Small foundries that cast aluminium on a cold-chamber press often still send one worker to the open die with a spray lance and another to the furnace with a hand ladle, shot after shot. The work is hot, and no two shots are alike. They need a die casting sprayer and an auto-ladle to serve one press. The sprayer starts above the fixed platen, goes straight down between the die halves, sprays both faces with either of two water-based release agents, blows them dry and leaves. The ladle takes melt from the furnace, carries it without spilling and pours it into the shot sleeve.

Each set is built to order for one foundry's press and dies, about 60 a year. Foundry staff change spray heads and cups between jobs, and must be able to work under a raised head with the power off. Heat, mist and splashes of metal are normal. Every set is run on the maker's floor before delivery, so both machines must also stand there.

The maker is a general machine builder with machining, sheet metal and welding, and outside suppliers of castings, forgings, mouldings, extrusions, gears, springs, heat treatment, coatings and electronics.

| Target | Value |
|---|---|
| Sprayer stroke | 1,524 mm (60 in) |
| Spray head | up to 68 kg |
| Time into or out of the die | 3 s |
| Platen holes | four M16, 740 × 110 mm |
| Spray line ahead of the front holes | adjustable, 480 to 720 mm |
| Height above platen, at any moment | 1,900 mm at most |
| Gap between tie bars | 1,100 mm |
| Width covered by either agent, 150 mm from the die | 650 mm |
| Sprayer mass | 350 kg at most |
| Ladle travel; dip | 1,778 mm (70 in); 380 mm |
| Metal per pour | up to 22.7 kg; first cup 5 kg |
| Furnace to sleeve | 6 s |
| Ladle's floor space | 850 × 750 mm |
| Supply | 120 V, 60 Hz, 20 A; air at 5.5 bar |

## Design

**Straight down, under a low roof**

The sprayer's stroke and headroom pull against each other. A vertical ram rises with its head: 1,524 mm of stroke plus some 400 mm of guide is 1,924 mm, over the limit before it has a drive. A single swinging arm stays low, but at 1,250 mm radius its end bows out by 1,250 − √(1,250² − 762²) = 259 mm, toward a die half.

So I use a linkage. A 740 mm control arm turns on a crankshaft 560 mm above the platen. A carrier hangs from it, 1,250 mm from pin to head, and 375 mm short links with a main link close a parallelogram. The main link's tail carries a roller in a plumb slot. With a tail of 375 × 740 / 1,250 = 222 mm, the carrier's end copies the roller 3.33 times over, on a straight line. From 18.5° below level to 122.5° above, the roller moves 459 mm and the head 1,531 mm. The carrier's top corner passes about 1,700 mm above the platen.

The price is lean: at rest the carrier lies 62° from plumb. The roller then carries 3.33 × tan 62.5° × 667 N = 4.3 kN. On 18 mm of flank a 47 mm roller presses with about 600 MPa, so the slotted plate is C45, and its flanks are to be hardened. The same force bends the main link with 800 N m at its knee. From that, its 20 mm S355 eye would see 45 MPa alone; the roller's 76 mm offset adds a twist that is still to be worked out. Two aluminium plates bolted there add stiffness for little moving weight.

The head rises fastest at rest, 0.80 m per radian, so 68 kg asks 534 N m. The control arm's end is already coming down there, so the linkage's own weight adds little. A 7.2 N m servo through a 40:1 worm and a 4:1 gear sector gives 7.2 × 160 × 0.77 = 887 N m at 75°/s. Tooth force at 880 N m, roller, air cylinder, head and the linkage's own weight together stay under 14 kN, and each of the two 6208 bearings is good for 19 kN standing. With the arm level its own weight counts most, so an air cylinder helps: 1.81 kN on a 100 mm lever gives 136 N m there and 181 N m at best. The head's 667 × 0.74 = 494 N m and an estimated 240 for the linkage then leave about 600 for the drive.

That cylinder is on dead centre at rest and holds nothing. For work under the head, a 20 mm pin is pushed through a guide in the side plate into the arm, 195 mm out, where the head loads it with 534 / 0.195 = 2.7 kN. Over 31 mm from its guide that bends it with about 107 MPa, more at its O-ring groove. Started against it, the drive could add 1,500 N m to the head's 534, so a switch on the pin must keep it dead.

The whole frame slides 266 mm on steel rails in bronze blocks, to centre the head in the die opening. This is a set-up axis, so a 90 W gearmotor and a Tr24 × 5 screw do. The thread's 4.2° lead angle is below bronze's friction angle of about 6°, so it needs no brake. The base is a folded channel, and folds vary, so shims behind the blocks set the side play.

**A head that comes off**

Ten fan tips sit on five heads 170 mm apart, one tip toward each die half. Each 110° fan is 2 × 150 × tan 55° = 428 mm wide. The heads draw the two agents alternately, so the agent with only two heads still covers 340 + 428 = 768 mm. The manifold needs three galleries 860 mm long and 11 mm wide. A drill would wander over that length, so I use an extrusion. Two latches of 3.4 kN pull it against a ported face, over two dowels set to one side, so it can't go on backwards. Hanging plumb, the head's weight and the pressure on the four seals ask about 1.5 kN of the 6.8. At rest the head leans and also tips on its latches: 68 kg opens the joint once its centre lies (6,800 − 1,175) × 30 / 575 = 290 mm below the face. With a deep head that is to be tested. As people work beneath it, screws through the ported face must hold the head too, sized for the deepest one; they make each change slower. Only the two blow-off hoses are unplugged by hand.

**Melt on one crank**

A gantry needs posts on both sides of a 1,778 mm run, which the floor space rules out. An arm with a motor at each joint puts a gearbox over the melt, and its path depends on two drives agreeing. I let one crank draw the path: crank, rocker and a dog-leg arm guide a small motion, and a pantograph enlarges it 5.5 times. Over 192° of crank the pour shaft travels 1,788 mm. It stays within about 15 mm of level for the first 1,250 mm, then drops, 437 mm in all.

At the dip the shaft falls 0.41 m per radian, so 22.7 kg asks 91 N m at the crank. The arms' weight brings this to about 300 N m, of which a spring takes 95; these are estimates to be tested. The drive gives 130 × 4 × 0.97 = 504 N m, limited by its reducer. At 500 N m the crank stud carries 6.8 kN, 43 mm out, and its 30 mm spigot sees 111 MPa, so it is alloy steel. The arms are welded boxes, 110 × 60 × 4 mm. Some 40 kg of cup and melt on 1,016 mm bends one in its own plane with about 11 MPa; the cup's offset adds a twist, and stiffness decides the section.

A tilt motor at the cup would cook. It sits on the head, and two roller chains inside the arms turn the pour shaft over equal sprockets, so the cup keeps its angle as the arm moves. The arms are 76 and 80 chain pitches long, so whole links fit. A full rated load 0.12 m from the axis asks 27 N m; the drive gives 2.0 × 80 × 0.6 = 96. The cup tips about its spout, which keeps the stream over the sleeve. It is sand-cast iron under a refractory wash, and bolts to a dowelled hanger so that others fit.

**Sixty sets a year**

At this volume nearly everything is laser-cut, folded, turned or sawn, then welded. Bearing seats in welded arms are bored after welding. The flat ladle links are ground from 20 to 19 mm, so that their circlips seat whatever the plate's tolerance. Covers are vacuum-formed in flame-retardant polycarbonate, which suits large drafted shells. Motors, reducers, bearings, cylinder, valves, chains and electronics are bought.

Six hoses arch from the frame to the carrier, with slack for the full swing. Each machine and the valve panel has one conduit with a keyed plug at the cabinet. The melt probes' lead crosses the ladle's shoulder in a free loop.

The sprayer is built up from its far side plate: shafts, linkage, near plate, then into the channel. Guide blocks, screw, carrier and head follow. The ladle's head is built first, then its arms, cup and chains. The sprayer's trial cart has the platen's hole pattern; the ladle gets a stand of its own besides its working pedestal. The cart is 730 mm high, but at full stroke the blow-off bar hangs about 1,510 mm below the platen's top, so only some 750 mm of the stroke can be run on it. It must become a stand about 1,600 mm high, bolted to the floor, with its front edge set back: the cart's lies 475 mm ahead of the front holes, where a head set to a short spray line would strike it. Ball and taper bearings are greased for life; the roller is greased, or drawn out, through a notch in the side plate.

**Against the brief**

- Sprayer stroke: met, 1,531 mm.
- 68 kg head: met by the drive, with about 600 N m of 880 at the worst place; the latches under a deep head are to be tested.
- 3 s: 141° at 75°/s is 1.9 s; with ramps, to be tested.
- Platen holes: met. Spray line: met with the head at the bottom, 461 to 727 mm; higher up, the carrier's lean shifts it.
- Height: met, about 1,700 mm. Tie bars: met, 956 mm over the blow-off bar.
- Agent coverage: met by geometry, 768 mm; the film is to be tested.
- Sprayer mass: estimated at 300 kg, to be weighed. The lifting eye is rated for 340, less than the 350 allowed, so it must become an M16 eye, good for 700, with the slotted plate made thicker round it.
- Ladle travel and dip: met, 1,788 and 437 mm.
- Metal per pour: the first cup should hold 5.6 kg, to be tested. The drives carry 22.7 kg, but the cup for it is still to be designed, so that end is open.
- 6 s: 192° at 44°/s is 4.4 s; with ramps, and a full cup that mustn't spill, to be tested.
- Floor space: met, 750 × 640 mm.
- Supply: the nameplates of the servo and the ladle's two motors add up to 2.62 kW, or 22 A before losses, so sprayer and ladle must work in turn. Each one's current, with losses and power factor, must be worked out. Peaks, and the air pressure left at the nozzles, are to be tested.
- Work under a raised head: open until the head's screws and the pin's switch are in.
- Heat, mist and splashes: not shown. The rubber hoses need fire sleeves, and the covers, which soften at about 150 °C, need metal shields where splashes reach them.

Some weak spots stay open. The head leans as it leaves: with the arm upright, the blow-off bar is still 213 mm below the platen's top and already 309 mm ahead of the spray line, so the die must be well open; the buyer is still to be asked how far it opens. Only the controller stops the base from sliding while the head is in the die; a cam switch on the crankshaft must cut its motor's relay too. The ladle arm is only partly balanced, and must be propped before its drive comes off. A toothed block, clamped to the head frame, must take the prop's place and hold the crank gear wherever it stops. It is to be sized for the drive's peak of 900 N m, in case someone starts it against the block.

The model that follows doesn't have these changes yet. Three of them keep a load from falling on someone, and they hold up its release, as do the two interlocks and the guards against splashes. The taller trial stand can come later, but before the first set is run.

design.py (build123d, millimetres) builds the pieces and their assembly, and ends with product, the parts list, where each made piece names the folder of its shop programs. Its other words: bodies: what moves as one, the first standing still; joins: how the copies of a body hold; joints: a tree, each at 0 in the pose drawn; after: joints that move first; holds_by: the pair that keeps a setting, or hand, or load; stops: copies that meet at the end of a range; loops: pins that close a linkage; couples: gears, screws, belts and cables; springs: their two ends; cables: drawn only; order: each copy with the way it comes from, and how far; show: about six seconds of the product at work; stands: false if it is held, hung or bolted down; mounted: what a wall, door or bench holds; yearly: how many are made in a year; spec: the ratings, loads, sizes and flows of such a product; drives: what moves each axis; tools: tool points with their payload; unit: two parts of one bought reducer or screw. Part 1 of 7:

FILE: design.py
"""Die casting sprayer (60 inch stroke) and auto-ladle (70 inch), with control cabinet, console, valve panel, pedestal and stands."""

import cmath
import functools
import math
from collections import defaultdict
from contextlib import contextmanager

from build123d import *


# Each machine is laid out in a frame of its own: x to the right, y up, z toward the viewer.
# A point in the plane of its linkage is a complex number, x + yj.


def polar(radius, degrees):
    return cmath.rect(radius, math.radians(degrees))


def bearing_of(vector):
    return math.degrees(cmath.phase(vector))


def meet(a, from_a, b, from_b, side):
    """The pin that lies from_a off a and from_b off b, left (1) or right (-1) of the line from a to b."""
    span = abs(b - a)
    return a + polar(from_a, bearing_of(b - a) + side * math.degrees(math.acos((from_a**2 + span**2 - from_b**2) / (2 * from_a * span))))


def circle_of(centre, radius, count=4, first=45):
    return [centre + polar(radius, first + 360 * k / count) for k in range(count)]


# ---- Fits and standard sizes
RUN = 0.05  # play of a running fit, off the shaft
TIGHT = 0.06  # interference of a ground stud in a bored hole
SEAT, NIP = 0.01, 0.02  # a k6 seat under a bearing, and an N7 seat round it
END_PLAY, SLOT_PLAY, SIDE_PLAY, WELD_GAP, BACKLASH = 0.2, 0.2, 0.3, 0.2, 0.3
PITCH = {3: 0.5, 4: 0.7, 5: 0.8, 6: 1, 8: 1.25, 10: 1.5, 12: 1.75, 16: 2, 20: 2.5}
CLEAR = {3: 3.4, 4: 4.5, 5: 5.5, 6: 6.6, 8: 9, 10: 11, 12: 13.5, 16: 17.5}
CIRCLIPS = {20: (19, 1.2, 1.3), 25: (23.9, 1.2, 1.3), 40: (37.5, 1.75, 1.85)}  # DIN 471: groove, thickness, groove width
BORE_CLIP = (83.5, 2.5, 2.65)  # DIN 472 for a bore of 80, likewise
KEYS = {20: (6, 6, 3.5), 25: (8, 7, 4), 30: (8, 7, 4), 40: (12, 8, 5), 45: (14, 9, 5.5)}  # DIN 6885: width, height, depth in the shaft
BIG_BEARING, PIN_BEARING = (40, 80, 18), (25, 47, 15)  # ball bearing 6208 and taper roller bearing 32005
SEAL_T, SHIM_RING = 0.3, (63, 79.8, 1.2)  # sheet of the 32005's sealing rings; DIN 988 shim behind a 6208
PORT, PORT_PITCH = 16, 1.5  # every hose port is M16 x 1.5
GLAND, CONDUIT, HOSE = 32, 25, 19  # conduit entries are M32 x 1.5
FOOT_RING, PORT_RING, PISTON_RING, SCREW_RING = (17, 2.5), (8, 2), (9, 1.5), (4.5, 1.5)  # O-rings: bore and cord
HOSE_CLIP, LEAD_CLIP = (45, 25, 2, 10, 38), (6, 9, 1, 4, 10)  # DIN 3016: bore, band's width and thickness, screw, and from screw to ring

# ---- Sprayer linkage: the origin is the crankshaft
CRANK_HEIGHT = 560  # above the platen
ARM, SHORT, CARRIER = 740, 375, 1250  # control arm; short link; carrier from its lower pin to the manifold
TAIL = SHORT * ARM / CARRIER  # with this tail the manifold copies the roller's straight path
ARM_POSE, CARRIER_POSE = 47, 9.5
ARM_LOW, ARM_REST = -18.5, 122.5
ARM_CLEAR, INTERLOCK_DWELL = 115, 15  # from here on the head is out of the die
BASE_BACK, BASE_AHEAD, BASE_OVERRUN = -200, 66, 5
LOW_PIN = polar(ARM, ARM_POSE)
KNEE = polar(SHORT, 90 + CARRIER_POSE)
TOP_PIN = LOW_PIN + KNEE
ROLLER = KNEE - polar(TAIL, ARM_POSE)
TIP = LOW_PIN + polar(CARRIER, CARRIER_POSE - 90)
KINK = 3  # of the carrier's tube against the line of its pins
ARM_TUBE, ARM_BACK, ARM_OVER = (90, 50, 4), 135, 45
SECTOR_BOLTS = [complex(x, y) for x in (-100, 110) for y in (-22, 22)]
BOSS_D, BOSS_HALF, RING_D = 66, 28, 31.5
PIN_SEAT = BOSS_HALF - SEAL_T - PIN_BEARING[2]  # half the room between a pair of bearings
CRANK_BOSS_D, PIN_HEAD, PIN_WASHER_T = 70, 38, 5
LINK_W, LINK_T, LINK_EYE = 70, 20, 92
KNEE_PLATE = [(-135, -42, 8), (0, -57, 200), (340, -48, 6), (340, 48, 6), (0, 57, 200), (-135, 42, 8)]
KNEE_PLATE_T, KNEE_PLATE_HOLE, KNEE_PLATE_BOLTS = 10, 78, [-110, 130, 292]  # the hole clears the weld round the boss
CHEEK_T, CHEEK_Z = 12, 30
CHEEK = [(-417, -38, 25), (24, -52, 200), (445, -8, 5), (450, 94, 5), (-412, 112, 30)]
NEAR_LINK_Z = 54  # the near short link stands outside the sector
ROLLER_D, ROLLER_W, ROLLER_HEAD, ROLLER_STUD, ROLLER_THREAD = 47, 24, 25.6, 40.4, 21  # cam follower KR47
ROLLER_Z = -63.5  # the face that it seats on
ROLLER_WAY = 54  # a notch in the far side plate: with the arm at its lowest the follower is greased, tightened or drawn out through it

# ---- Sprayer frame and drive
INSIDE, PLATE_T = 90, 10  # half the room between the side plates
OUTSIDE = INSIDE + PLATE_T
SIDE_PLATE = [(-635, -535, 4), (105, -535, 4), (105, -470, 10), (-60, -440, 20), (-60, -135, 30), (88, -75, 70), (88, 75, 70), (-45, 85, 20), (-95, 430, 15), (-135, 470, 15), (-510, 470, 15), (-510, -430, 20), (-635, -470, 10)]
HOUSING_PILOT, HOUSING_D, HOUSING_T, HOUSING_BOLTS = 100, 150, 16, 63
MODULE, SECTOR_TEETH, PINION_TEETH, SECTOR_T, PINION_W = 5, 72, 18, 25, 30
SECTOR_FROM, SECTOR_TO = 77.5, 242.5  # from the control arm's axis
WELD_RELIEF = (82, 5)  # diameter and depth in the sector's seat, over the 3 mm fillet round the crank boss
PINION_WAY, SECTOR_TOOLING = 212, [polar(120, 110), polar(120, 215)]
PINION = polar(MODULE * (SECTOR_TEETH + PINION_TEETH) / 2, PINION_WAY)
PINION_Z = 22.5
PINION_L = INSIDE - PINION_Z  # its hub reaches to the near bearing
MOTOR_WAY = 122  # the servo lies on this diagonal, under the bulge of the cover
SPACERS, SPACER_PILOT, SPACER_PILOT_L = [-475 - 270j, -480 + 30j], 20, 8  # their pilots locate one side plate on the other
# The slot's ends stop the arm 2 degrees past each end of its stroke, with the sector still in mesh.
SLOT_FROM, SLOT_TO = -23, 452
CAM_TOP, EYE_BOLT = 535, (12, 20.5, 30, 54)  # DIN 580: thread, its length, and the ring's bore and outside
CAM_PLATE = [(-85, -85, 15), (85, -85, 15), (85, 470, 40), (30, CAM_TOP, 15), (-30, CAM_TOP, 15), (-85, 470, 40)]
CAM_T, CAM_SCREWS = 20, [complex(x, y) for x in (-58, 58) for y in (-30, 30, 90, 400)]
BULKHEAD, BULKHEAD_SIZE = -90 - 385j, (20, 70)
HOSE_ROWS, HOSE_COLUMNS = (-17, 17), (-50, 0, 50)
LEVER, LEVER_T, LEVER_POSE, LEVER_Z = 100, 24, ARM_POSE + 90, -123  # counterbalance; the lever is ground from 25 plate
CYLINDER_BEARING = 204
CYLINDER_PIVOT, CYLINDER_Z = polar(500, CYLINDER_BEARING), -180
LEVER_LAG = ARM_REST + LEVER_POSE - ARM_POSE - CYLINDER_BEARING  # behind its key, so that it is on dead centre at rest
LEVER_PIN = polar(LEVER, LEVER_POSE - LEVER_LAG)
SWITCH_CAM_T, SWITCH_CAM_PITCH, SWITCH_CAM_Z, SWITCH_CAM_D, SWITCH_LOBE = 4, 10, 119, 88, 52
CAM_STACK = SWITCH_CAM_Z + 2 * SWITCH_CAM_PITCH + SWITCH_CAM_T
SWITCH_BRACKET, SWITCH_BRACKET_SCREWS, SWITCH_WAY = 85.5j, [-30 + 104j, -8 + 102j], 55  # the bracket is turned back onto the plate
GUARD_FROM, GUARD_TO, GUARD_SIDES, GUARD_DEPTH, GUARD_T = -105, 430, (-100, 165), 130, 1.5
# The parking pin is pushed in from the far side, through the control arm at rest.
LOCK_ARM, LOCK_D, LOCK_PIN_L, LOCK_TRAVEL, LOCK_SLEEVE = 195, 20, 270, 40, (32, 21)  # the sleeve in the arm: outside and bore
LOCK = polar(LOCK_ARM, ARM_REST)
LOCK_GUIDE_D, LOCK_NOSE, LOCK_BARREL, LOCK_FLANGE, LOCK_SCREWS = 34, 54, 82, (74, 8), circle_of(0j, 27, 3, 60)
LOCK_STOP, LOCK_RING, LOCK_RING_Z, KNOB_STUD = 20, (17, 2), -8, 15  # a screw's tip in a slot ends its travel, and an O-ring keeps it where it is put
SPRAYER_BOX, CABLE_WAY, CABLE_WAY_D = -380 + 250j, -440 - 70j, 40
AIR_SET_AT, AIR_SET_SCREWS, AIR_SET_FOOT_T, AIR_SET_BODY = -305 + 545j, [-20 - 95j, 10 - 95j], 4, 56  # filter and regulator of the counterbalance, on top of the far plate

# ---- Sprayer base
CHANNEL_FROM, CHANNEL_TO, CHANNEL_HALF, CHANNEL_H, CHANNEL_T = -795, 105, 168, 120, 8
FLOOR = -CRANK_HEIGHT + CHANNEL_T
ANCHORS = [(x, z) for x in (-700, 40) for z in (-55, 55)]  # M16 into the platen
RAIL_Y, RAIL_W, RAIL_H, RAIL_FROM, RAIL_TO = -507.5, 30, 25, -635, 105
RAIL_SCREWS = [-600, -510, -420, -220, -130, -40, 60]
BLOCKS, BLOCK_L, BLOCK_H, BLOCK_W, BLOCK_SCREWS = [-520, -140], 70, 65, 55, (-20, 20)
BLOCK_SHIM_T = 2
RAIL_STOPS = [BLOCKS[0] + BLOCK_L / 2 + 8 - BASE_BACK + BASE_OVERRUN, BLOCKS[1] - BLOCK_L / 2 - 8 - BASE_AHEAD - BASE_OVERRUN]  # M10 screws whose heads meet the guide blocks
LIMITS = [RAIL_FROM + BASE_AHEAD, RAIL_TO + BASE_BACK]  # the rail uncovers a proximity switch at each end of its travel
SCREW_Y, SCREW_D, SCREW_LEAD, SCREW_L = -490, 24, 5, 380
DRIVE_X, DRIVE_PLATE_T = -590, 15
BASE_GEARHEAD, BASE_MOTOR_L, BASE_BOLTS, BASE_BORE = (90, 70), 190, circle_of(0j, 48), 20  # the gearmotor lies in the channel, in line with the screw
SERVICE_AT, SERVICE_SIZE, SERVICE_SCREWS, SERVICE_FACE_PORTS = 10 - 497j, (160, 70, 40), [-62 - 24j, 62 + 24j], (-35, 40)  # air block at the front corner of the near wall
NUT_X, NUT_BLOCK_T, NUT_BLOCK_SCREWS, NUT_BOLTS = -325, 25, (-455, -425), 27

# ---- Sprayer cover: corners are (x, y, radius)
COVER_RIM, COVER_WALL, COVER_BOTTOM = 112, 3, -397
COVER_FACE, COVER_BULGE, COVER_CREST = 158, 213, 60  # heights above the rim
COVER = [(-548, -480, 30), (66, -480, 30), (86, 140, 1500), (72, 548, 70), (-518, 548, 80), (-530, 352, 40), (-662, 208, 145), (-540, 62, 40)]
CREST_CENTRE, CREST_R = -218 + 467j, 275
BULGE = [(-900, -700, 0), (363, -700, 0), (-408, 340, 150), (-900, 315, 0)]  # from this line the bulge falls to the face
CREASE_SLOPE, CREASE_R = 42, 30
SHORT_POSTS, LONG_POST, POST_D = [-118 + 425j, -435 + 425j], -300 - 350j, 25

# ---- Spray head: x runs down the carrier's tube from the point that moves on a straight line
CARRIER_TUBE, CARRIER_TOP, CARRIER_BOLTS = (100, 60, 3), -1000, [complex(x, y) for x in (-965, -835) for y in (-27, 27)]
TUBE_SLEEVE = (18, 3.5)  # diameter and wall; the bolts clamp through these
FOOT_X, FOOT_T, FOOT_SIZE = -200, 10, (120, 300)
FLARE_L, FLARE_T, ADAPTER_BOLTS = 230, 5, (FOOT_X - 205, FOOT_X - 35)
FEEDS = [(0, -115), (-15, -70), (15, 70), (0, 115)]  # air, lubricant B, lubricant A, air
DOWELS, DOWEL_HOLE, DOWEL_LEAD = [(-9, -138), (-9, 138)], 6.2, 2  # both on one side, so that the head goes on one way round only
CLAMP_X, CLAMP_SCREWS, LATCH_D, LATCH_HALF, LATCH_OUT = FOOT_X - 80, (-38, 38), 8, 14, 16
BAR_TOP = FOOT_X + FOOT_T
BAR_H, BAR_W, BAR_L = 40, 60, 860
GALLERIES, GALLERY_D, GALLERY_DEPTH = (-18, 0, 18), 11, 13
KEEPER_Z, KEEPER_T, KEEPER_BASE, KEEPER_TONGUE, KEEPER_SCREWS, KEEPER_SCREW_Z, KEEPER_GROOVE = -39, 25, (14, 72), 16, (-26, 26), 9, (9, 4)
KEEPER_REACH = CARRIER_TUBE[0] / 2 + FLARE_T + LATCH_OUT - BAR_W / 2  # from the bar's side to the latch
NOZZLES = [(-340, 1), (-170, -1), (0, 1), (170, -1), (340, 1)]  # place along the bar, and the lubricant it draws
NOZZLE, NOZZLE_SCREWS, NOZZLE_BORE_Z, PISTON_D = (80, 40, 70), [(-20, -14), (20, 14)], -35, 12
PISTON_X, PISTON_LIFT, PISTON_GROOVE, METERING_GROOVE, RING_GROOVE, PLUG_L = -16, 2.5, 2.5, -16.5, 2, 8
PISTON_GROOVE_D, TIP_D, JET_D = 9.35, 2, 1.5  # tips and jets together are 56 mm2, so 4 bar of the 5.5 stay in the nozzles
NOZZLE_TUBE_L, NOZZLE_TUBE_WALL, TUBE_IN_BODY, TUBE_IN_HEAD, TUBE_THREAD = 300, 4, 16, 9, 34
SPRAY_HEAD_D, SPRAY_HEAD_HALF, SPRAY_HEAD_FLAT, TIP_THREAD = 40, 18, 16, 7  # each fan is 430 wide at 150 from the die, and the heads of one lubricant are 340 apart
SPRAY_HEAD_Z = TUBE_IN_BODY + TUBE_IN_HEAD - NOZZLE[2] - NOZZLE_TUBE_L - SPRAY_HEAD_FLAT
BLOW_TUBE, BLOW_HALF, BLOW_TOP, BLOW_BOTTOM = (30, 30, 2), 450, FOOT_X - 15, 570
BLOW_BAR, BLOW_BAR_HALF, BLOW_FEED, BLOW_CAP_T = (30, 100, 2), BLOW_HALF + 25, 20, 3
TAB_Z, TAB_T, PORT_T = 405, 12, 10
JETS, JET, JET_L, JET_FEED, JET_NOSE, JET_SPIGOT = range(-390, 391, 130), (8, 1), 146, 4, 6, 5
HOSE_CLAMP_X = -740

# ---- Ladler linkage: the origin is the main pivot
PIVOT_HEIGHT = 1400
CHAIN_PITCH, SPROCKET_TEETH = 12.7, 15  # 08B-1
DRIVE_ARM, LADLE_ARM = 76 * CHAIN_PITCH, 80 * CHAIN_PITCH
RATIO = 5.5  # of the pantograph
CRANK_AXLE, CRANK, ROCKER_AXLE, ROCKER = -50 + 420j, 73, 77 + 263j, 216
GENERATOR_PIN, GENERATOR_TIP = 218, polar(631, 23.8)
CRANK_POUR, CRANK_POSE, CRANK_DIP = 34.5, 66.5, 226.5
STOP_R, STOP_GROOVE, CRANK_OVERRUN = 80, (26, 13), 3  # a pin in the frame runs in a groove in the crank gear's back
STOP_PIN, STOP_SWEEP = CRANK_AXLE + polar(STOP_R, (CRANK_POUR + CRANK_DIP) / 2 + 180), (CRANK_DIP - CRANK_POUR) / 2 + CRANK_OVERRUN
CUP_POSE, CUP_RANGE, HEAD_TILT = 33, [-162, 73], 6


def ladler_pins(crank):
    """Crank pin, rocker pin, generating tip, elbow and pour shaft at a crank angle."""
    pin = CRANK_AXLE + polar(CRANK, crank)
    rocker = meet(pin, GENERATOR_PIN, ROCKER_AXLE, ROCKER, -1)
    tip = pin + GENERATOR_TIP * (rocker - pin) / GENERATOR_PIN
    return pin, rocker, tip, meet(0j, DRIVE_ARM, tip * RATIO, LADLE_ARM, 1), tip * RATIO


CRANK_PIN, ROCKER_PIN, TRACER, ELBOW, WRIST = ladler_pins(CRANK_POSE)
DRIVE_WAY, LADLE_WAY = bearing_of(ELBOW), bearing_of(WRIST - ELBOW)
ROD_REACH, ROD_LENGTH = 250, DRIVE_ARM - DRIVE_ARM / RATIO  # the support rod runs beside the drive arm, from the tracer link's end to this far along the ladle arm
LINK_PIN, ROD_PIN = ELBOW / RATIO, ELBOW + polar(ROD_REACH, LADLE_WAY)
LINK_END = LINK_PIN + polar(ROD_REACH, LADLE_WAY)
SPROCKET_POSE = CUP_POSE - 90
GENERATOR = [(-45, -42, 40), (35, -44, 80), (125, -88, 130), (285, -52, 200), (512, -72, 60), (613, 275, 28), (556, 294, 28), (452, 24, 60), (345, 24, 100), (285, 46, 100), (-45, 42, 40)]
BAR_T, BAR_EYE, STUD_D, SPIGOT_D, COLLAR_D, FLANGE_T = 20, 54, 25, 30, 40, 2
GROUND_T = BAR_T - 1  # the links are ground on both faces; their bushes stand 1 proud and fill the room behind each circlip
GEAR_Z, ROCKER_Z, GENERATOR_Z, LINK_Z, ROD_Z, DRIVE_Z, LADLE_Z = 6, 33, 64, 88, 114, 115, 255  # rear face of each layer
LINK_BOX, ACCESS_D, CAP_R, CAP_BOLTS = (110, 60, 4), 70, 49, 42.5
WINDOW, WINDOW_COVER, WINDOW_SCREWS = (180, 78), (204, 104), (130, 90)  # for joining and tensioning a chain
UPPER_CHAIN_Z, LOWER_CHAIN_Z = 146.4, 282
SPROCKET_W, SPROCKET_L = 7.2, 28
CHAIN_R = CHAIN_PITCH / 2 / math.sin(math.pi / SPROCKET_TEETH)
ROCKER_HUB_L, ROCKER_HUB_D, ROCKER_JOURNAL, ROCKER_BUSH_D = 42, 58, 40, 46
DRIVE_CLIP_X, LADLE_CLIP_X, LEAD_CLIP_Z = (40, 300, 700), (300, 700), 38  # on each arm's wall
PROBE_X, PROBE_SCREWS, PROBE_PAD_T, PROBE_D, PROBE_L = LADLE_ARM - 130, [-20 - 12j, 20 + 12j], 8, 6, 270
PROBE_LEG, PROBE_BEND, PROBE_TAILS = 115, 12, (20, 5, 35)  # main, common and backup, bent round the arm's nose: the tips hang about 35, 50 and 20 below it, so the common is wet first
CUP_Z, CUP_DEPTH, CUP_WALL = 405, 140, 7  # a small cup of the series; the arm is rated for the largest, which pours 22.7 kg
CUP_RIM = [(-45, 0, 18), (-55, -70, 14), (-110, -78, 16), (-110, -142, 16), (-55, -150, 14), (-45, -220, 18), (105, -220, 24), (105, 0, 24)]
CUP_FLOOR = [(5, -11, 20), (-3, -72, 14), (-32, -82, 18), (-32, -138, 18), (-3, -148, 14), (5, -209, 20), (95, -209, 24), (95, -11, 24)]
CUP_MIDDLE, LIP_W, LIP_DEPTH = -110, 32, 16  # the notch in the spout
POUR_AXIS = -66 - 4j  # x and z of the pour shaft's axis, which runs through the spout, just behind its lip
HANGER_T, HANGER_H, CUP_BOLTS, CUP_DOWELS, CUP_DOWEL_HOLE = 15, 42, [-17 + 14j, 17 + 14j], [-3j, 31j], 8.5  # x and z on the cup's lug

# ---- Ladler head
FRAME_T, BRACKET_T = 15, 25
AXLE_PILOT, AXLE_FLANGE, AXLE_FLANGE_T, AXLE_BOLTS = 60, 138, 12, circle_of(0j, 59)  # the screws stand outside the hub
TILT_PIVOT, TILT_CLAMP = -20 - 430j, -20 - 215j
HEAD_TAIL = [(-95, -90, 30), (-95, -480, 30), (55, -480, 30), (55, -90, 30)]  # cut in one with the frame
HEAD_FRAME = [(235, -90, 8), (235, 135, 10), (258, 150, 4), (258, 678, 6), (-258, 678, 6), (-258, 150, 4), (-235, 135, 10), (-235, -90, 8), *HEAD_TAIL]
CRANK_MODULE, CRANK_TEETH, CRANK_PINION_TEETH, CRANK_PINION_WAY, GEAR_W = 3, 80, 20, -11.5, 25
CRANK_PINION = CRANK_AXLE + polar(CRANK_MODULE * (CRANK_TEETH + CRANK_PINION_TEETH) / 2, CRANK_PINION_WAY)
SPRING_POST, SPRING_STUD, SPRING_Z = 25 + 630j, 470 - 20j, 125  # on the frame, and on the generating arm; the spring lies in front of the links
HOOD = [(260, 150), (260, 680), (-328, 680), (-432, 70)]
HOOD_T, HOOD_FRONT, HOOD_BACK, HOOD_SCREWS = 2, 194, -228, [(-180, 680), (20, 680), (260, 260), (260, 560)]
HOOD_GLAND, HOOD_GLAND_D = (-40, -190), 36
FRONT_RIM, FRONT_DEPTH, REAR_RIM, REAR_DEPTH, WING_DEPTH = 196, 95, -17, 215, 30
FRONT_COVER = [(-158, -22, 30), (158, -22, 30), (195, 143, 15), (274, 143, 30), (274, 692, 30), (-274, 692, 30), (-274, 143, 30), (-195, 143, 15)]
REAR_COVER = [(-140, -98, 30), (140, -98, 30), (175, 143, 15), (274, 143, 30), (274, 760, 30), (-274, 760, 30), (-274, 143, 30), (-175, 143, 15)]
WING = [(-405, -38, 30), (-262, -38, 25), (-235, 200, 25), (-235, 670, 25), (-345, 670, 50), (-448, 95, 90)]
FRONT_CREASE, REAR_TOP = 540, 676
COVER_PLATE, COVER_PLATE_MIDDLE = (350, 200, 1.5), 572j  # bright sheet at the top of the rear cover
COVER_PLATE_SCREWS = [COVER_PLATE_MIDDLE + complex(x, y) for x in (-160, 160) for y in (-85, 85)]
FRONT_POSTS, REAR_POSTS = [215 + 205j, 215 + 500j, -232 + 500j], [190 + 240j, -200 + 215j, -228 + 600j]
LADLER_BOX, LEAD_WAY, LEAD_GLAND_H = -95 + 585j, 130 + 150j, 22  # the junction box, and the gland that grips the probes' lead

# ---- Worm reducers: centre distance, width, foot, bolt radius and thread, spigot, bore, reach and size of the motor flange, its bolt circle, pilot, motor shaft, hand, the holes in the outer face, corner radius, and the heights of bearing cover and worm cap
SERVO_REDUCER = dict(cd=75, width=136, foot=0, bolts=HOUSING_BOLTS, thread=10, spigot=62, bore=30, reach=125, flange=130, circle=145, pilot=110, shaft=22, hand=-1, outer=(63, 8, 4), corner=18, cover=0, cap=0)
ARM_REDUCER = dict(cd=63, width=112, foot=34, bolts=47.5, thread=8, spigot=70, bore=25, reach=100, flange=160, circle=190, pilot=110, shaft=19, hand=-1, outer=(38, 5, 2), corner=10, cover=8, cap=40)
TILT_REDUCER = dict(cd=63, width=112, foot=11, bolts=38, thread=0, spigot=AXLE_PILOT, bore=25, reach=100, flange=120, circle=140, pilot=80, shaft=14, hand=1, outer=(38, 5, 2), corner=36, cover=14, cap=14)
SPIGOT_L, EAR_T = 4, 8  # the tilt reducer has an output flange with three ears and comes off from behind
EARS, EAR_FLANGE = [108 + 0j, -86 + 52j, -86 - 52j], [(122, -30, 10), (122, 30, 10), (-98, 68, 10), (-98, -68, 10)]
SERVO_L, ARM_MOTOR_L, BRAKE_L, TILT_MOTOR_L, TILT_BRAKE_L = 290, 300, 120, 225, 38
BOX_SIZE, BOX_WALL, BOX_SCREWS, BOARD_SIZE, BOARD_HOLES, BOARD_Z = (170, 130, 60), 5, (-70, 70), (120, 100), (110, 90), 14
BOARD_T, PLUG_TOP = 1.6, 12
SIGNAL_PORTS, MOTOR_PORTS = [complex(-25 + 9 * k, -22) for k in range(6)], [51 - 14j, 51 + 14j]  # toward the machine
PROBE_PORT = 14 - 36j  # the probes and the brakes each have a kind of plug that fits no other socket
BRAKE_PORTS, ENCODER_PORTS = [44 - 37j, 44 + 37j], [-30 + 33j, 2 + 33j]  # each brake shares its plug with the motor's thermal protector
SUPPLY_PORT, TRUNK_SIGNALS, TRUNK_MOTORS = -46 + 10j, -2.5 + 22j, [port - 18 for port in MOTOR_PORTS]  # toward the cabinet
TRUNK_BRAKES, TRUNK_ENCODERS = [port - 11 for port in BRAKE_PORTS], [port + 9j for port in ENCODER_PORTS]

# ---- Stands, pedestal and valve panel
CART_HEIGHT, CART_FROM, CART_TO, CART_FRONT, CART_BACK = 730, -1050, 515, 660, -200
CART_TUBE, CART_DECK_T, CART_LOW_RAIL = (50, 50, 2.5), 3, 130
DRAPE = [(0, 18, 0, 0), (9, 34, 1, 0), (40, 43, 6, 22), (130, 40, 20, 80), (360, 32, 38, 135), (615, 30, 48, 140)]  # drop below the deck, distance from its edge, depth of the folds, and how far it billows at the front left corner
DRAPE_T, DRAPE_CORNER, DRAPE_FOLDS, DRAPE_SLANT, DRAPE_BILLOW, DRAPE_POINTS = 2, 36, 15, 0.7, 300, 120
CART_L, CART_W = CART_TO - CART_FROM, CART_FRONT - CART_BACK
FORK_TUBE, FORK_L, FORK_X, FORK_FRONT = (350, 100, 3), 900, (-335, 335), 650
CROSS_TUBE, CROSS_L, CROSS_X = (200, 150, 4), 480, 45
POST_FOOT = (220, 188, 15)  # it carries the post's moment out to the beam's webs
STUB_D, PIPE_WALL, COLUMN_D = 114.3, 4, 140
BRACKET_SIZE, BRACKET_TOP, JACK_Z, JACK_TIP, JACK_L = (250, 375), -125, -6, 98.9, 110  # each jack screw has 69 of advance, and the full tilt takes 45
STUB_TOP, STUB_BOTTOM, POST_TOP, POST_WAY = -125, -650, -310, 35
SADDLE_T, SADDLE_L, U_BOLT_SPAN = 15, 300, 220
PEDESTAL_PLATE, PEDESTAL_OFFSET, COLUMN_H = (750, 640, 12), 70 + 30j, 1225
RISER_FROM, RISER_L, PEDESTAL_SADDLE_Y, PEDESTAL_SADDLE_L, PEDESTAL_U_SPAN = 390, 1520, 730, 670, 590
RISER_WAY, REST = 6, 40
RISER_BAR_D, RISER_BARS = 20, {"Riser bar": (1000, 80, 350), "Riser pin": (1580, 110, 290)}  # height, reach to the left, and length
# The pedestal's head is a narrow box between two cheeks, cranked out to one side of the riser: x is its reach from the riser's axis.
PEDESTAL_HEAD_WAY, PEDESTAL_HEAD_Y, PEDESTAL_HEAD_TOP, PEDESTAL_REACH, PEDESTAL_BACK = 50, 1600, 2085, 135, -12
LEDGES, LEDGE_T, LEDGE_OUT, LEDGE_BACK, PEDESTAL_CHEEK_T = (1785, 1985), 15, 10, -45, 8
PEDESTAL_CLAMP = 80 + 2045j  # the ladler's tail is bolted to the thick cheek
CHEEK_TOE, STRUT_FROM, STRUT_L, STRUT_INSET = 45 + 1j * PEDESTAL_HEAD_Y, 53, 146, 4  # a strut closes the sloping underside
PANEL_TUBE, PANEL_POSTS, PANEL_H, PANEL_BAR_T = (60, 40, 3), (-260, 200), 480, 6
PANEL_BARS = {"Panel top bar": (-290, 230, 430, 480), "Panel low bar": (-290, 230, 60, 180), "Panel wing": (-575, -230, 190, 310)}  # left, right, bottom and top
PANEL_BOX, PIPE_Z, AIR_START, LUBE_STARTS = -490 + 240j, 50, -280 + 420j, (-370 + 45j, 400 + 45j)
PIPE_D, PIPE_PITCH, PIPE_BORE, PIPE_IN, FITTING = 26.4, 1.814, 20, 12, 33  # G 3/4; how far a nipple goes in, to its socket's floor; from a fitting's middle to its mouth
PIPE_CLIPS, PIPE_CLIP_SCREW, PIPE_CLIP_T, PIPE_CLIP_GAP = [-215 + 420j, -60 + 420j, -166 + 45j, 200 + 45j, 165 + 127j], 32j, 3, 0.8

# ---- Control cabinet and console: y = 0 is the underside of the body, z = 0 the face of its door
CABINET_SIZE, CONSOLE_SIZE = (890, 1430, 250, 50), (540, 540, 160, 30)  # width, height, depth, and the return round the opening
SHEET_T, DOOR_RIM, DOOR_LAP, OPENING_Z, GASKET_T = 2, 20, 5, -6, 5.5  # the gasket is squeezed to 4
SKID_X, SKID_L, MAIN_SWITCH, DOOR_SCREW = 410, 220, -320 + 130j, 420 + 715j
HINGES, HINGE_SCREWS, HINGE_SCREW_Z, HINGE_T = (150, 715, 1280), (-25, 25), -50, 3  # on the left side
SOCKETS = [(590, -130), (700, -190), (480, -70)]  # y and z on the right side: sprayer, ladler and valve panel
ROOF_GLAND, CORD_GLAND, CORD_GLAND_D, CORD = (400, -200), -200 + 45j, 20, 11
PANEL_PLAY, BUTTON_D, PANEL_NUT_H, WELD_NUT_H = 0.5, 22, 5, 5
NUT_PLATE, WELD_PAD, MOUNT_PAD_T, EARTH_PAD_T = (20, 70, 6), 40, 15, 10  # welded to the sheet from inside
MOUNT_SIZE, MOUNT_Z = (760, 1250, 3), SHEET_T + MOUNT_PAD_T - CABINET_SIZE[2]
MOUNT_SCREWS = [complex(x, CABINET_SIZE[1] / 2 + y) for x in (-355, 355) for y in (-600, 600)]
MOUNT_LUGS, DOOR_LUG, EAR_L, EAR_SCREW, MODULE_EAR_T = [-200 + 140j, -130 + 140j], -210 + 230j, 16, 9, 3
MODULES = {  # width, height and depth, and places
    "Servo amplifier": ((90, 230, 170), [-250 + 1130j]),
    "Inverter": ((75, 170, 150), [-50 + 1130j, 110 + 1130j]),
    "Controller": ((260, 130, 90), [760j]),
    "Power supply": ((45, 125, 115), [-300 + 760j]),
    "Circuit breaker": ((36, 85, 70), [-300 + 380j]),
    "Contactor": ((45, 85, 90), [-150 + 380j]),
    "Reversing relay": ((55, 85, 70), [100 + 380j]),
}
CONSOLE_AT, CONSOLE_FOOT, CONSOLE_FEET = (35, -40), (30, 20), [(x, z) for x in (-225, 225) for z in (-45, -125)]
KEYPAD_AT, KEYPAD_PLATE, KEYPAD_WINDOW = -67 + 225j, (305, 355, 2), (270, 320)
KEYPAD_SCREWS = [complex(x, y) for x in (-144, 144) for y in (-169, 169)]
DISPLAYS, DISPLAY_WINDOW, DISPLAY_SCREWS, DISPLAY_DEPTH = [complex(x, y) for x in (-55, 55) for y in (112, 16)], (46, 16), (-30, 30), 25
KEY_PITCH, KEY_ROWS, KEYPADS, KEYPAD_TAIL = 25, 4, {"Number keys": (-25 - 108j, 4), "Function keys": (90 - 108j, 3)}, (20, 6, 10)  # place and columns
BUTTONS, STOP_BUTTON, KEY_SWITCH, BUTTON_L, LEGEND_T = [157 + 1j * y for y in (335, 255, 175)], 157 + 95j, 215 + 285j, 45, 1

SPRAYER = Pos(0, 0, CART_HEIGHT + CRANK_HEIGHT) * Rot(90, 0, 0)
LADLER = Pos(2225, 185, PIVOT_HEIGHT) * Rot(0, 0, -18) * Rot(90, 0, 0)
PEDESTAL = Pos(3377, -268, 0) * Rot(0, 0, -6) * Rot(90, 0, 0)
PANEL = Pos(-400, -1010, 0) * Rot(0, 0, 8) * Rot(90, 0, 0)
CABINET = Pos(-2043, -863, CART_TUBE[1]) * Rot(0, 0, 24) * Rot(90, 0, 0)
CONSOLE = CABINET * Pos(CONSOLE_AT[0], CABINET_SIZE[1] + CONSOLE_FOOT[1], CONSOLE_AT[1])

# ---------------------------------------------------------------- Features
UP, DOWN = (Align.CENTER, Align.CENTER, Align.MIN), (Align.CENTER, Align.CENTER, Align.MAX)
X, Y, Z = Vector(1, 0, 0), Vector(0, 1, 0), Vector(0, 0, 1)
FLIP = Rot(180, 0, 0)


def at(point, z=0, turn=0):
    return Location((point.real, point.imag, z), (0, 0, turn))


def facing(origin, way, x_way=None):
    """A place whose z points along way."""
    return Plane(origin, x_dir=x_way, z_dir=way).location


def rounded(corners):
    """A polygon through (x, y, radius), each corner rounded by its radius."""
    points, ends = [complex(c[0], c[1]) for c in corners], []
    for k, corner in enumerate(corners):
        here, radius = points[k], corner[2] if len(corner) > 2 else 0
        back, on = [(p - here) / abs(p - here) for p in (points[k - 1], points[(k + 1) % len(points)])]
        half = abs(cmath.phase(on / back)) / 2
        reach = radius / math.tan(half)
        ends.append([(p.real, p.imag) for p in (here + back * reach, here + (back + on) / abs(back + on) * radius * (1 / math.sin(half) - 1), here + on * reach)])
    edges = []
    for arc, following in zip(ends, ends[1:] + ends[:1]):
        edges += [Edge.make_three_point_arc(*arc)] if arc[0] != arc[2] else []
        edges.append(Edge.make_line(arc[2], following[0]))
    return Face(Wire(edges))


def arc_of(centre, radius, start, end):
    return Edge.make_three_point_arc(*[at(centre + polar(radius, a)).position for a in (start, (start + end) / 2, end)])


def inset(corners, by):
    """The same anticlockwise polygon, drawn in all round."""
    points, moved = [complex(c[0], c[1]) for c in corners], []
    for k, here in enumerate(points):
        come, go = [v / abs(v) for v in (here - points[k - 1], points[(k + 1) % len(points)] - here)]
        turn = cmath.phase(go / come)
        new = here + 1j * (come + go) / abs(come + go) * by / math.cos(turn / 2)
        moved.append((new.real, new.imag, corners[k][2] and corners[k][2] - math.copysign(1, turn) * by))
    return moved


def lathe(outer, inner=(), start=0, edge=0.5):
    """Half a section to revolve about Z. Steps are (diameter, up to z), or (from diameter, to diameter, up to z); free corners get a lead-in."""

    def walk(steps):
        points, z = [], start
        for step in steps:
            points += [complex(step[0] / 2, z), complex(step[-2] / 2, step[-1])]
            z = step[-1]
        return points

    ring = walk(outer) + walk(inner or [(0, outer[-1][-1])])[::-1]
    ring = [p for p, q in zip(ring, ring[1:] + ring[:1]) if abs(p - q) > 1e-6]
    points = []
    for back, here, on in zip(ring[-1:] + ring[:-1], ring, ring[1:] + ring[:1]):
        free = cmath.phase((on - here) / (here - back)) > 1.5 and here.real and min(abs(here - back), abs(on - here)) > 3.2 * edge > 0
        points += [here + (p - here) / abs(p - here) * edge for p in (back, on)] if free else [here]
    return Face(Wire.make_polygon([(p.real, 0, p.imag) for p in points]))


def grooved(d, z, size):
    """The steps of a shaft up to a circlip that bears on the face at z, and its groove."""
    return [(d, z), (CIRCLIPS[size][0], z + CIRCLIPS[size][2])]


def tube_section(size):
    width, height, wall = size
    with BuildSketch() as section:
        RectangleRounded(width, height, 1.5 * wall)
        RectangleRounded(width - 2 * wall, height - 2 * wall, 0.5 * wall, mode=Mode.SUBTRACT)
    return section.sketch


def bent_section(line, thickness, radius):
    """A strip whose outside follows the anticlockwise line, bent to an inner radius."""
    corners = [(*p, radius + thickness if 0 < k < len(line) - 1 else 0) for k, p in enumerate(line)]
    inner = inset(corners, thickness)
    for end, next_to, side in ((0, 1, 1j), (-1, -2, -1j)):
        way = complex(*line[next_to]) - complex(*line[end])
        point = complex(*line[end]) + side * way / abs(way) * thickness
        inner[end] = (point.real, point.imag, 0)
    return rounded(corners + inner[::-1])


def toothed(module, teeth, over=0):
    """A spur gear's outline, with a tooth on +X: involute flanks, and the roots that a hob leaves."""
    pressure, round_off = math.radians(20), 0.2 * module
    pitch, tip = module * teeth / 2, module * (teeth / 2 + 1 + over)
    base, sink, thick = pitch * math.cos(pressure), 1.25 * module - round_off, (math.pi * module - BACKLASH) / 4
    involute = lambda r: math.tan(math.acos(base / r)) - math.acos(base / r)
    corner = thick + sink * math.tan(pressure) + round_off / math.cos(pressure)
    root = []
    for angle in map(math.radians, (90, 65, 45, 32, 24, 20)):
        roll = sink / math.tan(angle)
        root.append(complex(pitch - sink - round_off * math.sin(angle), -roll - round_off * math.cos(angle)) * cmath.rect(1, (corner + roll) / pitch))
    radii = [abs(root[-1]) + (tip - abs(root[-1])) * (k / 5) ** 1.5 for k in range(1, 6)]
    flank = root[-1:] + [cmath.rect(r, thick / pitch + involute(pitch) - involute(r)) for r in radii]
    step, edges = cmath.rect(1, math.tau / teeth), []
    for k in range(teeth):
        spots = lambda *points: [Vector(q.real, q.imag) for q in (p * step**k for p in points)]
        edges += [Edge.make_spline(spots(*curve)) for side in (root, flank) for curve in (side, [p.conjugate() for p in side])]
        edges.append(Edge.make_three_point_arc(*spots(flank[-1].conjugate(), tip, flank[-1])))
        edges.append(Edge.make_three_point_arc(*spots(root[0], abs(root[0]) * step**0.5, root[0].conjugate() * step)))
    return Face(Wire(edges))


def holes(points, d):
    """Round holes in the sketch at hand."""
    with Locations([(p.real, p.imag) for p in points]):
        Circle(d / 2, mode=Mode.SUBTRACT)


def drill(places, d, depth, blind=False):
    """Holes that run down from each place; a blind one ends in the drill's point."""
    with Locations(places):
        Cylinder(d / 2, depth, align=DOWN, mode=Mode.SUBTRACT)
        if blind:
            with Locations(Pos(0, 0, -depth) * FLIP):
                Cone(d / 2, 0, 0.3 * d, align=UP, mode=Mode.SUBTRACT)


def tap(places, d, depth, pitch=None):
    """Blind threads, drilled two pitches deeper."""
    pitch = pitch or PITCH[d]
    drill(places, math.ceil(10 * (d - pitch) - 1e-6) / 10, depth + 2 * pitch, blind=True)
    drill(places, d, depth)


def seat_depth(ring):
    return round(0.76 * ring[1], 1)


def ring_seat(places, ring):
    """A counterbore in which the mating face squeezes an O-ring by a quarter."""
    drill(places, ring[0] + 2 * ring[1], seat_depth(ring))


def key_seat(d, low, high):
    """A keyseat on +X, from z = low to high."""
    width, _, depth = KEYS[d]
    with Locations(facing((d / 2 - depth, 0, (low + high) / 2), X, Z)):
        add(Solid.extrude(Face(Wire([*slot_edges(high - low, width)])), Z * 2 * depth), mode=Mode.SUBTRACT)


def slot_edges(length, width):
    reach, r = (length - width) / 2, width / 2
    for s in (1, -1):
        yield Edge.make_three_point_arc((s * reach, -s * r), (s * (reach + r), 0), (s * reach, s * r))
        yield Edge.make_line((s * reach, s * r), (-s * reach, s * r))


def keyway_top(d):
    return d / 2 + KEYS[d][1] - KEYS[d][2] + 0.3


def keyway(d):
    """A hub's keyway on +X, right through."""
    Box(keyway_top(d), KEYS[d][0] + RUN, 600, align=(Align.MIN, Align.CENTER, Align.CENTER), mode=Mode.SUBTRACT)


def length_of(size, length):
    """A sawn length of box tube along Z."""
    with BuildPart() as tube:
        extrude(tube_section(size), length)
    return tube.part


def pipe(d, length, wall=PIPE_WALL):
    with BuildPart() as tube:
        with BuildSketch():
            Circle(d / 2)
            Circle(d / 2 - wall, mode=Mode.SUBTRACT)
        extrude(amount=length)
    return tube.part


def sleeve(bore, outside, length):
    with BuildPart() as ring:
        revolve(lathe([(outside, length)], [(bore + 0.2, length)], edge=0.3), Axis.Z)
    return ring.part


# ---------------------------------------------------------------- Sprayer base
def make_base_channel():
    wall = CHANNEL_HALF
    with BuildPart() as channel:
        section = bent_section([(-wall, CHANNEL_H), (-wall, 0), (wall, 0), (wall, CHANNEL_H)], CHANNEL_T, 10)
        extrude(facing((CHANNEL_FROM, 0, 0), X, -Z) * section, CHANNEL_TO - CHANNEL_FROM, dir=X)
        drill([facing((x, CHANNEL_T, z), Y) for x, z in ANCHORS], CLEAR[16], CHANNEL_T)
        height = RAIL_Y + CRANK_HEIGHT
        drill([facing((x + dx, height, side * wall), side * Z) for x in BLOCKS for dx in BLOCK_SCREWS for side in (1, -1)], CLEAR[12], CHANNEL_T)
        drill([facing((x, height, -wall), -Z) for x in LIMITS], 8, CHANNEL_T)  # M8 x 1
        drill([at(SERVICE_AT + p + 1j * CRANK_HEIGHT, wall) for p in SERVICE_SCREWS], 6, CHANNEL_T)
    return channel.part


SERVICE_PORTS = [facing((side * SERVICE_SIZE[0] / 2, 0, SERVICE_SIZE[2] / 2), side * X, -side * Z) for side in (-1, 1)] + [Pos(x, 0, SERVICE_SIZE[2]) for x in SERVICE_FACE_PORTS]
SERVICE_BORE, SERVICE_THREAD = 14.5, 12


def make_service_block():
    """The counterbalance's air comes in by a coupling, passes a gauge and a bleed cock, and leaves toward the rear."""
    long, _, thick = SERVICE_SIZE
    with BuildPart() as block:
        Box(*SERVICE_SIZE, align=UP)
        drill(SERVICE_PORTS[:1], SERVICE_BORE, long)
        drill(SERVICE_PORTS[2:], SERVICE_BORE, thick / 2, blind=True)
        drill(SERVICE_PORTS, PORT, SERVICE_THREAD)
        drill([at(p, thick) for p in SERVICE_SCREWS], CLEAR[6], thick)
    return block.part


GROOVE = (RAIL_H + SLOT_PLAY, OUTSIDE + RAIL_W + BLOCK_W + BLOCK_SHIM_T + CHANNEL_T - CHANNEL_HALF + SIDE_PLAY)  # width and depth


def make_guide_block():
    with BuildPart() as block:
        Box(BLOCK_L, BLOCK_H, BLOCK_W, align=DOWN)
        with Locations((0, 0, -BLOCK_W)):
            Box(BLOCK_L, *GROOVE, align=UP, mode=Mode.SUBTRACT)
        drill([Pos(x, 0, 0) for x in BLOCK_SCREWS], 12, BLOCK_W - GROOVE[1])
    return block.part


def make_block_shim():
    """Chosen from sheets of 0.5 to 4 to suit the folded channel, so that each rail has its side play."""
    with BuildPart() as shim:
        with BuildSketch():
            RectangleRounded(BLOCK_L, BLOCK_H, 3)
            holes(BLOCK_SCREWS, CLEAR[12])
        extrude(amount=BLOCK_SHIM_T)
    return shim.part


def make_drive_plate():
    with BuildPart() as plate:
        with BuildSketch():
            add(rounded([(-70, FLOOR - SCREW_Y, 0), (70, FLOOR - SCREW_Y, 0), (70, 62, 20), (-70, 62, 20)]))
            holes([0j], 72)
            holes(BASE_BOLTS, CLEAR[8])
        extrude(amount=DRIVE_PLATE_T)
    return plate.part


def make_rail():
    """Its screw holes are blind, so that the limit switches see an unbroken face."""
    with BuildPart() as rail:
        with Locations(((RAIL_FROM + RAIL_TO) / 2, 0, 0)):
            Box(RAIL_TO - RAIL_FROM, RAIL_H, RAIL_W, align=UP)
        tap([Pos(x, 0, 0) * FLIP for x in RAIL_SCREWS] + [Pos(x, 0, RAIL_W) for x in RAIL_STOPS], 10, 18)
    return rail.part


def make_nut_block():
    with BuildPart() as block:
        with BuildSketch():
            with Locations((0, 22)):
                Rectangle(2 * INSIDE, 116)
            holes([0j], 40)
            holes(circle_of(0j, NUT_BOLTS, 2, 0), 8)
        extrude(amount=NUT_BLOCK_T)
        tap([facing((side * INSIDE, y - SCREW_Y, NUT_BLOCK_T / 2), side * X) for side in (1, -1) for y in NUT_BLOCK_SCREWS], 10, 18)
    return block.part


# ---------------------------------------------------------------- Sprayer frame
def side_plate_blank():
    """The outline and the holes that both side plates have."""
    with BuildSketch() as blank:
        add(rounded(SIDE_PLATE))
        holes([0j, PINION], HOUSING_PILOT)
        holes(circle_of(0j, HOUSING_BOLTS) + SHORT_POSTS + [LONG_POST], 10)
        holes(SPACERS, SPACER_PILOT)
        holes([complex(x, RAIL_Y) for x in RAIL_SCREWS] + [complex(NUT_X, y) for y in NUT_BLOCK_SCREWS], CLEAR[10])
        holes([BULKHEAD + 1j * y for y in HOSE_ROWS], CLEAR[8])
    return blank.sketch


def make_near_side_plate():
    with BuildPart() as plate:
        extrude(side_plate_blank(), PLATE_T)
        drill([at(p, PLATE_T) for p in circle_of(PINION, HOUSING_BOLTS, first=MOTOR_WAY + 45)], CLEAR[10], PLATE_T)
        drill([at(p * polar(1, SWITCH_WAY), PLATE_T) for p in SWITCH_BRACKET_SCREWS], 6, PLATE_T)
        drill([at(CABLE_WAY, PLATE_T)], CABLE_WAY_D, PLATE_T)
    return plate.part


def make_far_side_plate():
    with BuildPart() as plate:
        extrude(side_plate_blank(), PLATE_T)
        drill([at(p, PLATE_T) for p in circle_of(PINION, HOUSING_BOLTS)], 10, PLATE_T)
        drill([at(ROLLER.real + p, PLATE_T) for p in CAM_SCREWS], CLEAR[10], PLATE_T)
        drill([at(CYLINDER_PIVOT, PLATE_T)], CLEAR[16], PLATE_T)
        drill([at(p, PLATE_T) for p in [SPRAYER_BOX + x for x in BOX_SCREWS] + [AIR_SET_AT + p for p in AIR_SET_SCREWS]], 6, PLATE_T)
        drill([at(CABLE_WAY, PLATE_T)], CABLE_WAY_D, PLATE_T)
        drill([at(LOCK, PLATE_T)], LOCK_GUIDE_D, PLATE_T)
        drill([at(LOCK + p.conjugate(), PLATE_T) for p in LOCK_SCREWS], 8, PLATE_T)
        with BuildSketch():
            with Locations((ROLLER.real, SLOT_TO + 20)):
                SlotCenterToCenter(ROLLER_WAY, ROLLER_WAY, rotation=90)
        extrude(amount=PLATE_T, mode=Mode.SUBTRACT)
    return plate.part

def make_frame_spacer():
    pilot, end = SPACER_PILOT - RUN, 2 * INSIDE + SPACER_PILOT_L
    with BuildPart() as spacer:
        revolve(lathe([(pilot, 0), (32, 2 * INSIDE), (pilot, end)], start=-SPACER_PILOT_L), Axis.Z)
        tap([Pos(0, 0, end), Pos(0, 0, -SPACER_PILOT_L) * FLIP], 12, 28)
    return spacer.part


def make_hose_bulkhead():
    thick, high = BULKHEAD_SIZE
    with BuildPart() as bar:
        Box(thick, high, 2 * INSIDE)
        drill([facing((thick / 2, y, z), X) for y in HOSE_ROWS for z in HOSE_COLUMNS], PORT, thick)
        tap([facing((0, y, side * INSIDE), side * Z) for y in HOSE_ROWS for side in (1, -1)], 8, 17)
    return bar.part


def make_slotted_plate():
    with BuildPart() as plate:
        with BuildSketch():
            add(rounded(CAM_PLATE))
            with Locations((0, (SLOT_FROM + SLOT_TO) / 2)):
                SlotCenterToCenter(SLOT_TO - SLOT_FROM, ROLLER_D + SLOT_PLAY, rotation=90, mode=Mode.SUBTRACT)
            holes(CAM_SCREWS, 10)
        extrude(amount=CAM_T)
        tap([facing((0, CAM_TOP, CAM_T / 2), Y)], EYE_BOLT[0], EYE_BOLT[1] + 3.5)
    return plate.part


SHIM_Z = BIG_BEARING[2] + END_PLAY / 2


def make_bearing_housing():
    """The shim behind the bearing is chosen to suit the side plate's thickness, and leaves the shaft 0.2 of end float."""
    top = PLATE_T + HOUSING_T
    with BuildPart() as housing:
        revolve(lathe([(HOUSING_PILOT - RUN, PLATE_T), (HOUSING_D, top)], [(BIG_BEARING[1] - NIP, SHIM_Z + SHIM_RING[2]), (SERVO_REDUCER["spigot"], top)]), Axis.Z)
        drill([at(p, top) for p in circle_of(0j, HOUSING_BOLTS)], CLEAR[10], HOUSING_T)
    return housing.part


CRANK_SEAT, PINION_SHAFT_SEATS = (-16, 40), [(40, PINION_Z + 2, PINION_Z + 65), (30, 125, 175)]
LEVER_SEAT = (LEVER_Z - LEVER_T - 13, LEVER_Z + 6)  # it runs out through the shaft's end, for a key as long as the lever is thick


def make_crankshaft():
    clip = LEVER_Z - LEVER_T - CIRCLIPS[40][2]
    with BuildPart() as shaft:
        steps = [*grooved(40 - RUN, clip, 40), (40 - RUN, -INSIDE - BIG_BEARING[2]), (40 + SEAT, -INSIDE), (50, 4 - INSIDE), (55, -CHEEK_Z - CHEEK_T - END_PLAY), (45 - RUN, INSIDE), (40 + SEAT, INSIDE + BIG_BEARING[2]), (40 - RUN, CAM_STACK - 2)]  # it ends short, so that the screw nips the cams
        revolve(lathe(steps, start=clip - 4.15), Axis.Z)
        key_seat(45, *CRANK_SEAT)
        with Locations(Rot(0, 0, LEVER_POSE - ARM_POSE)):
            key_seat(40, *LEVER_SEAT)
        tap([Pos(0, 0, steps[-1][1])], 10, 22)
    return shaft.part


def make_crank_sleeve():
    return sleeve(45, 51, INSIDE - NEAR_LINK_Z - CHEEK_T - END_PLAY)


def make_lever_sleeve():
    return sleeve(40, 50, -LEVER_Z - INSIDE - BIG_BEARING[2])


def make_cam_sleeve():
    return sleeve(40, 50, SWITCH_CAM_Z - INSIDE - BIG_BEARING[2])


def make_pinion_shaft():
    with BuildPart() as shaft:
        revolve(lathe([(40 + SEAT, -INSIDE), (50, PINION_Z), (40 + SEAT, INSIDE + BIG_BEARING[2] + 2), (30, 182)], start=-INSIDE - BIG_BEARING[2]), Axis.Z)
        for seat in PINION_SHAFT_SEATS:
            key_seat(*seat)
    return shaft.part


def gaps(module, teeth):
    """What the hob takes away."""
    with BuildSketch() as ring:
        Circle(module * (teeth / 2 + 2))
        add(toothed(module, teeth, 0.2), mode=Mode.SUBTRACT)
    return ring.sketch


def pinion_blank():
    with BuildPart() as blank:
        revolve(lathe([(MODULE * (PINION_TEETH + 2), PINION_W), (62, PINION_L - 2), (52, PINION_L)], [(40, PINION_L)]), Axis.Z)
    return blank.part


def make_pinion():
    with BuildPart() as pinion:
        add(pinion_blank())
        extrude(gaps(MODULE, PINION_TEETH), PINION_W, dir=Z, mode=Mode.SUBTRACT)
        keyway(40)
    return pinion.part


def sector_outline():
    """The plate before its teeth are cut: a fan behind the crankshaft and a tongue along the control arm."""
    tip = MODULE * (SECTOR_TEETH / 2 + 1)
    ends = [polar(tip, a) for a in (SECTOR_FROM, (SECTOR_FROM + SECTOR_TO) / 2, SECTOR_TO)]
    line = [ends[2], polar(tip - 30, SECTOR_TO), 20 - 62j, 135 - 30j, 135 + 30j, 45 + 62j, polar(tip - 30, SECTOR_FROM), ends[0]]
    return Face(Wire([Edge.make_three_point_arc(*[(p.real, p.imag) for p in ends]), *[Edge.make_line((p.real, p.imag), (q.real, q.imag)) for p, q in zip(line, line[1:])]]))


def make_sector_gear():
    with BuildPart() as gear:
        with BuildSketch():
            add(toothed(MODULE, SECTOR_TEETH))
            add(sector_outline(), mode=Mode.INTERSECT)
            holes([0j], CRANK_BOSS_D)
            holes(SECTOR_BOLTS, 12)
            holes(SECTOR_TOOLING, CLEAR[8])  # they hold it for boring
        extrude(amount=SECTOR_T)
        drill([FLIP], *WELD_RELIEF)
    return gear.part


# ---------------------------------------------------------------- Sprayer links
def make_control_arm():
    with BuildPart() as arm:
        extrude(facing((-ARM_BACK, 0, 0), X, Y) * tube_section(ARM_TUBE), ARM_BACK + ARM + ARM_OVER)
        for places, d in (([0], CRANK_BOSS_D + WELD_GAP), ([ARM], BOSS_D), ([LOCK_ARM], LOCK_SLEEVE[0] + WELD_GAP), (SECTOR_BOLTS, CLEAR[12])):
            drill([at(p, ARM_TUBE[1] / 2) for p in places], d, ARM_TUBE[1])
        drill([at(p, -ARM_TUBE[1] / 2) * FLIP for p in SECTOR_BOLTS], 20, ARM_TUBE[2])  # the screws' heads pass through
    return arm.part


def make_crank_boss():
    top = NEAR_LINK_Z - FLANGE_T - END_PLAY
    with BuildPart() as boss:
        revolve(lathe([(CRANK_BOSS_D - RUN, top)], [(45, top)], start=FLANGE_T + END_PLAY - CHEEK_Z), Axis.Z)
        keyway(45)
    return boss.part


def make_pin_boss():
    seat = PIN_BEARING[1]
    with BuildPart() as boss:
        revolve(lathe([(BOSS_D - WELD_GAP, BOSS_HALF)], [(seat - NIP, -PIN_SEAT), (40, PIN_SEAT), (seat - NIP, BOSS_HALF)], start=-BOSS_HALF), Axis.Z)
    return boss.part


def make_main_link():
    with BuildPart() as link:
        with BuildSketch():
            with Locations(((ARM - TAIL) / 2, 0)):
                SlotCenterToCenter(ARM + TAIL, LINK_W)
            with Locations((0, 0), (ARM, 0)):
                Circle(LINK_EYE / 2)
            holes([0, ARM], BOSS_D)
            holes([-TAIL], SPIGOT_D)
            holes(KNEE_PLATE_BOLTS, CLEAR[10])
        extrude(amount=LINK_T)
    return link.part
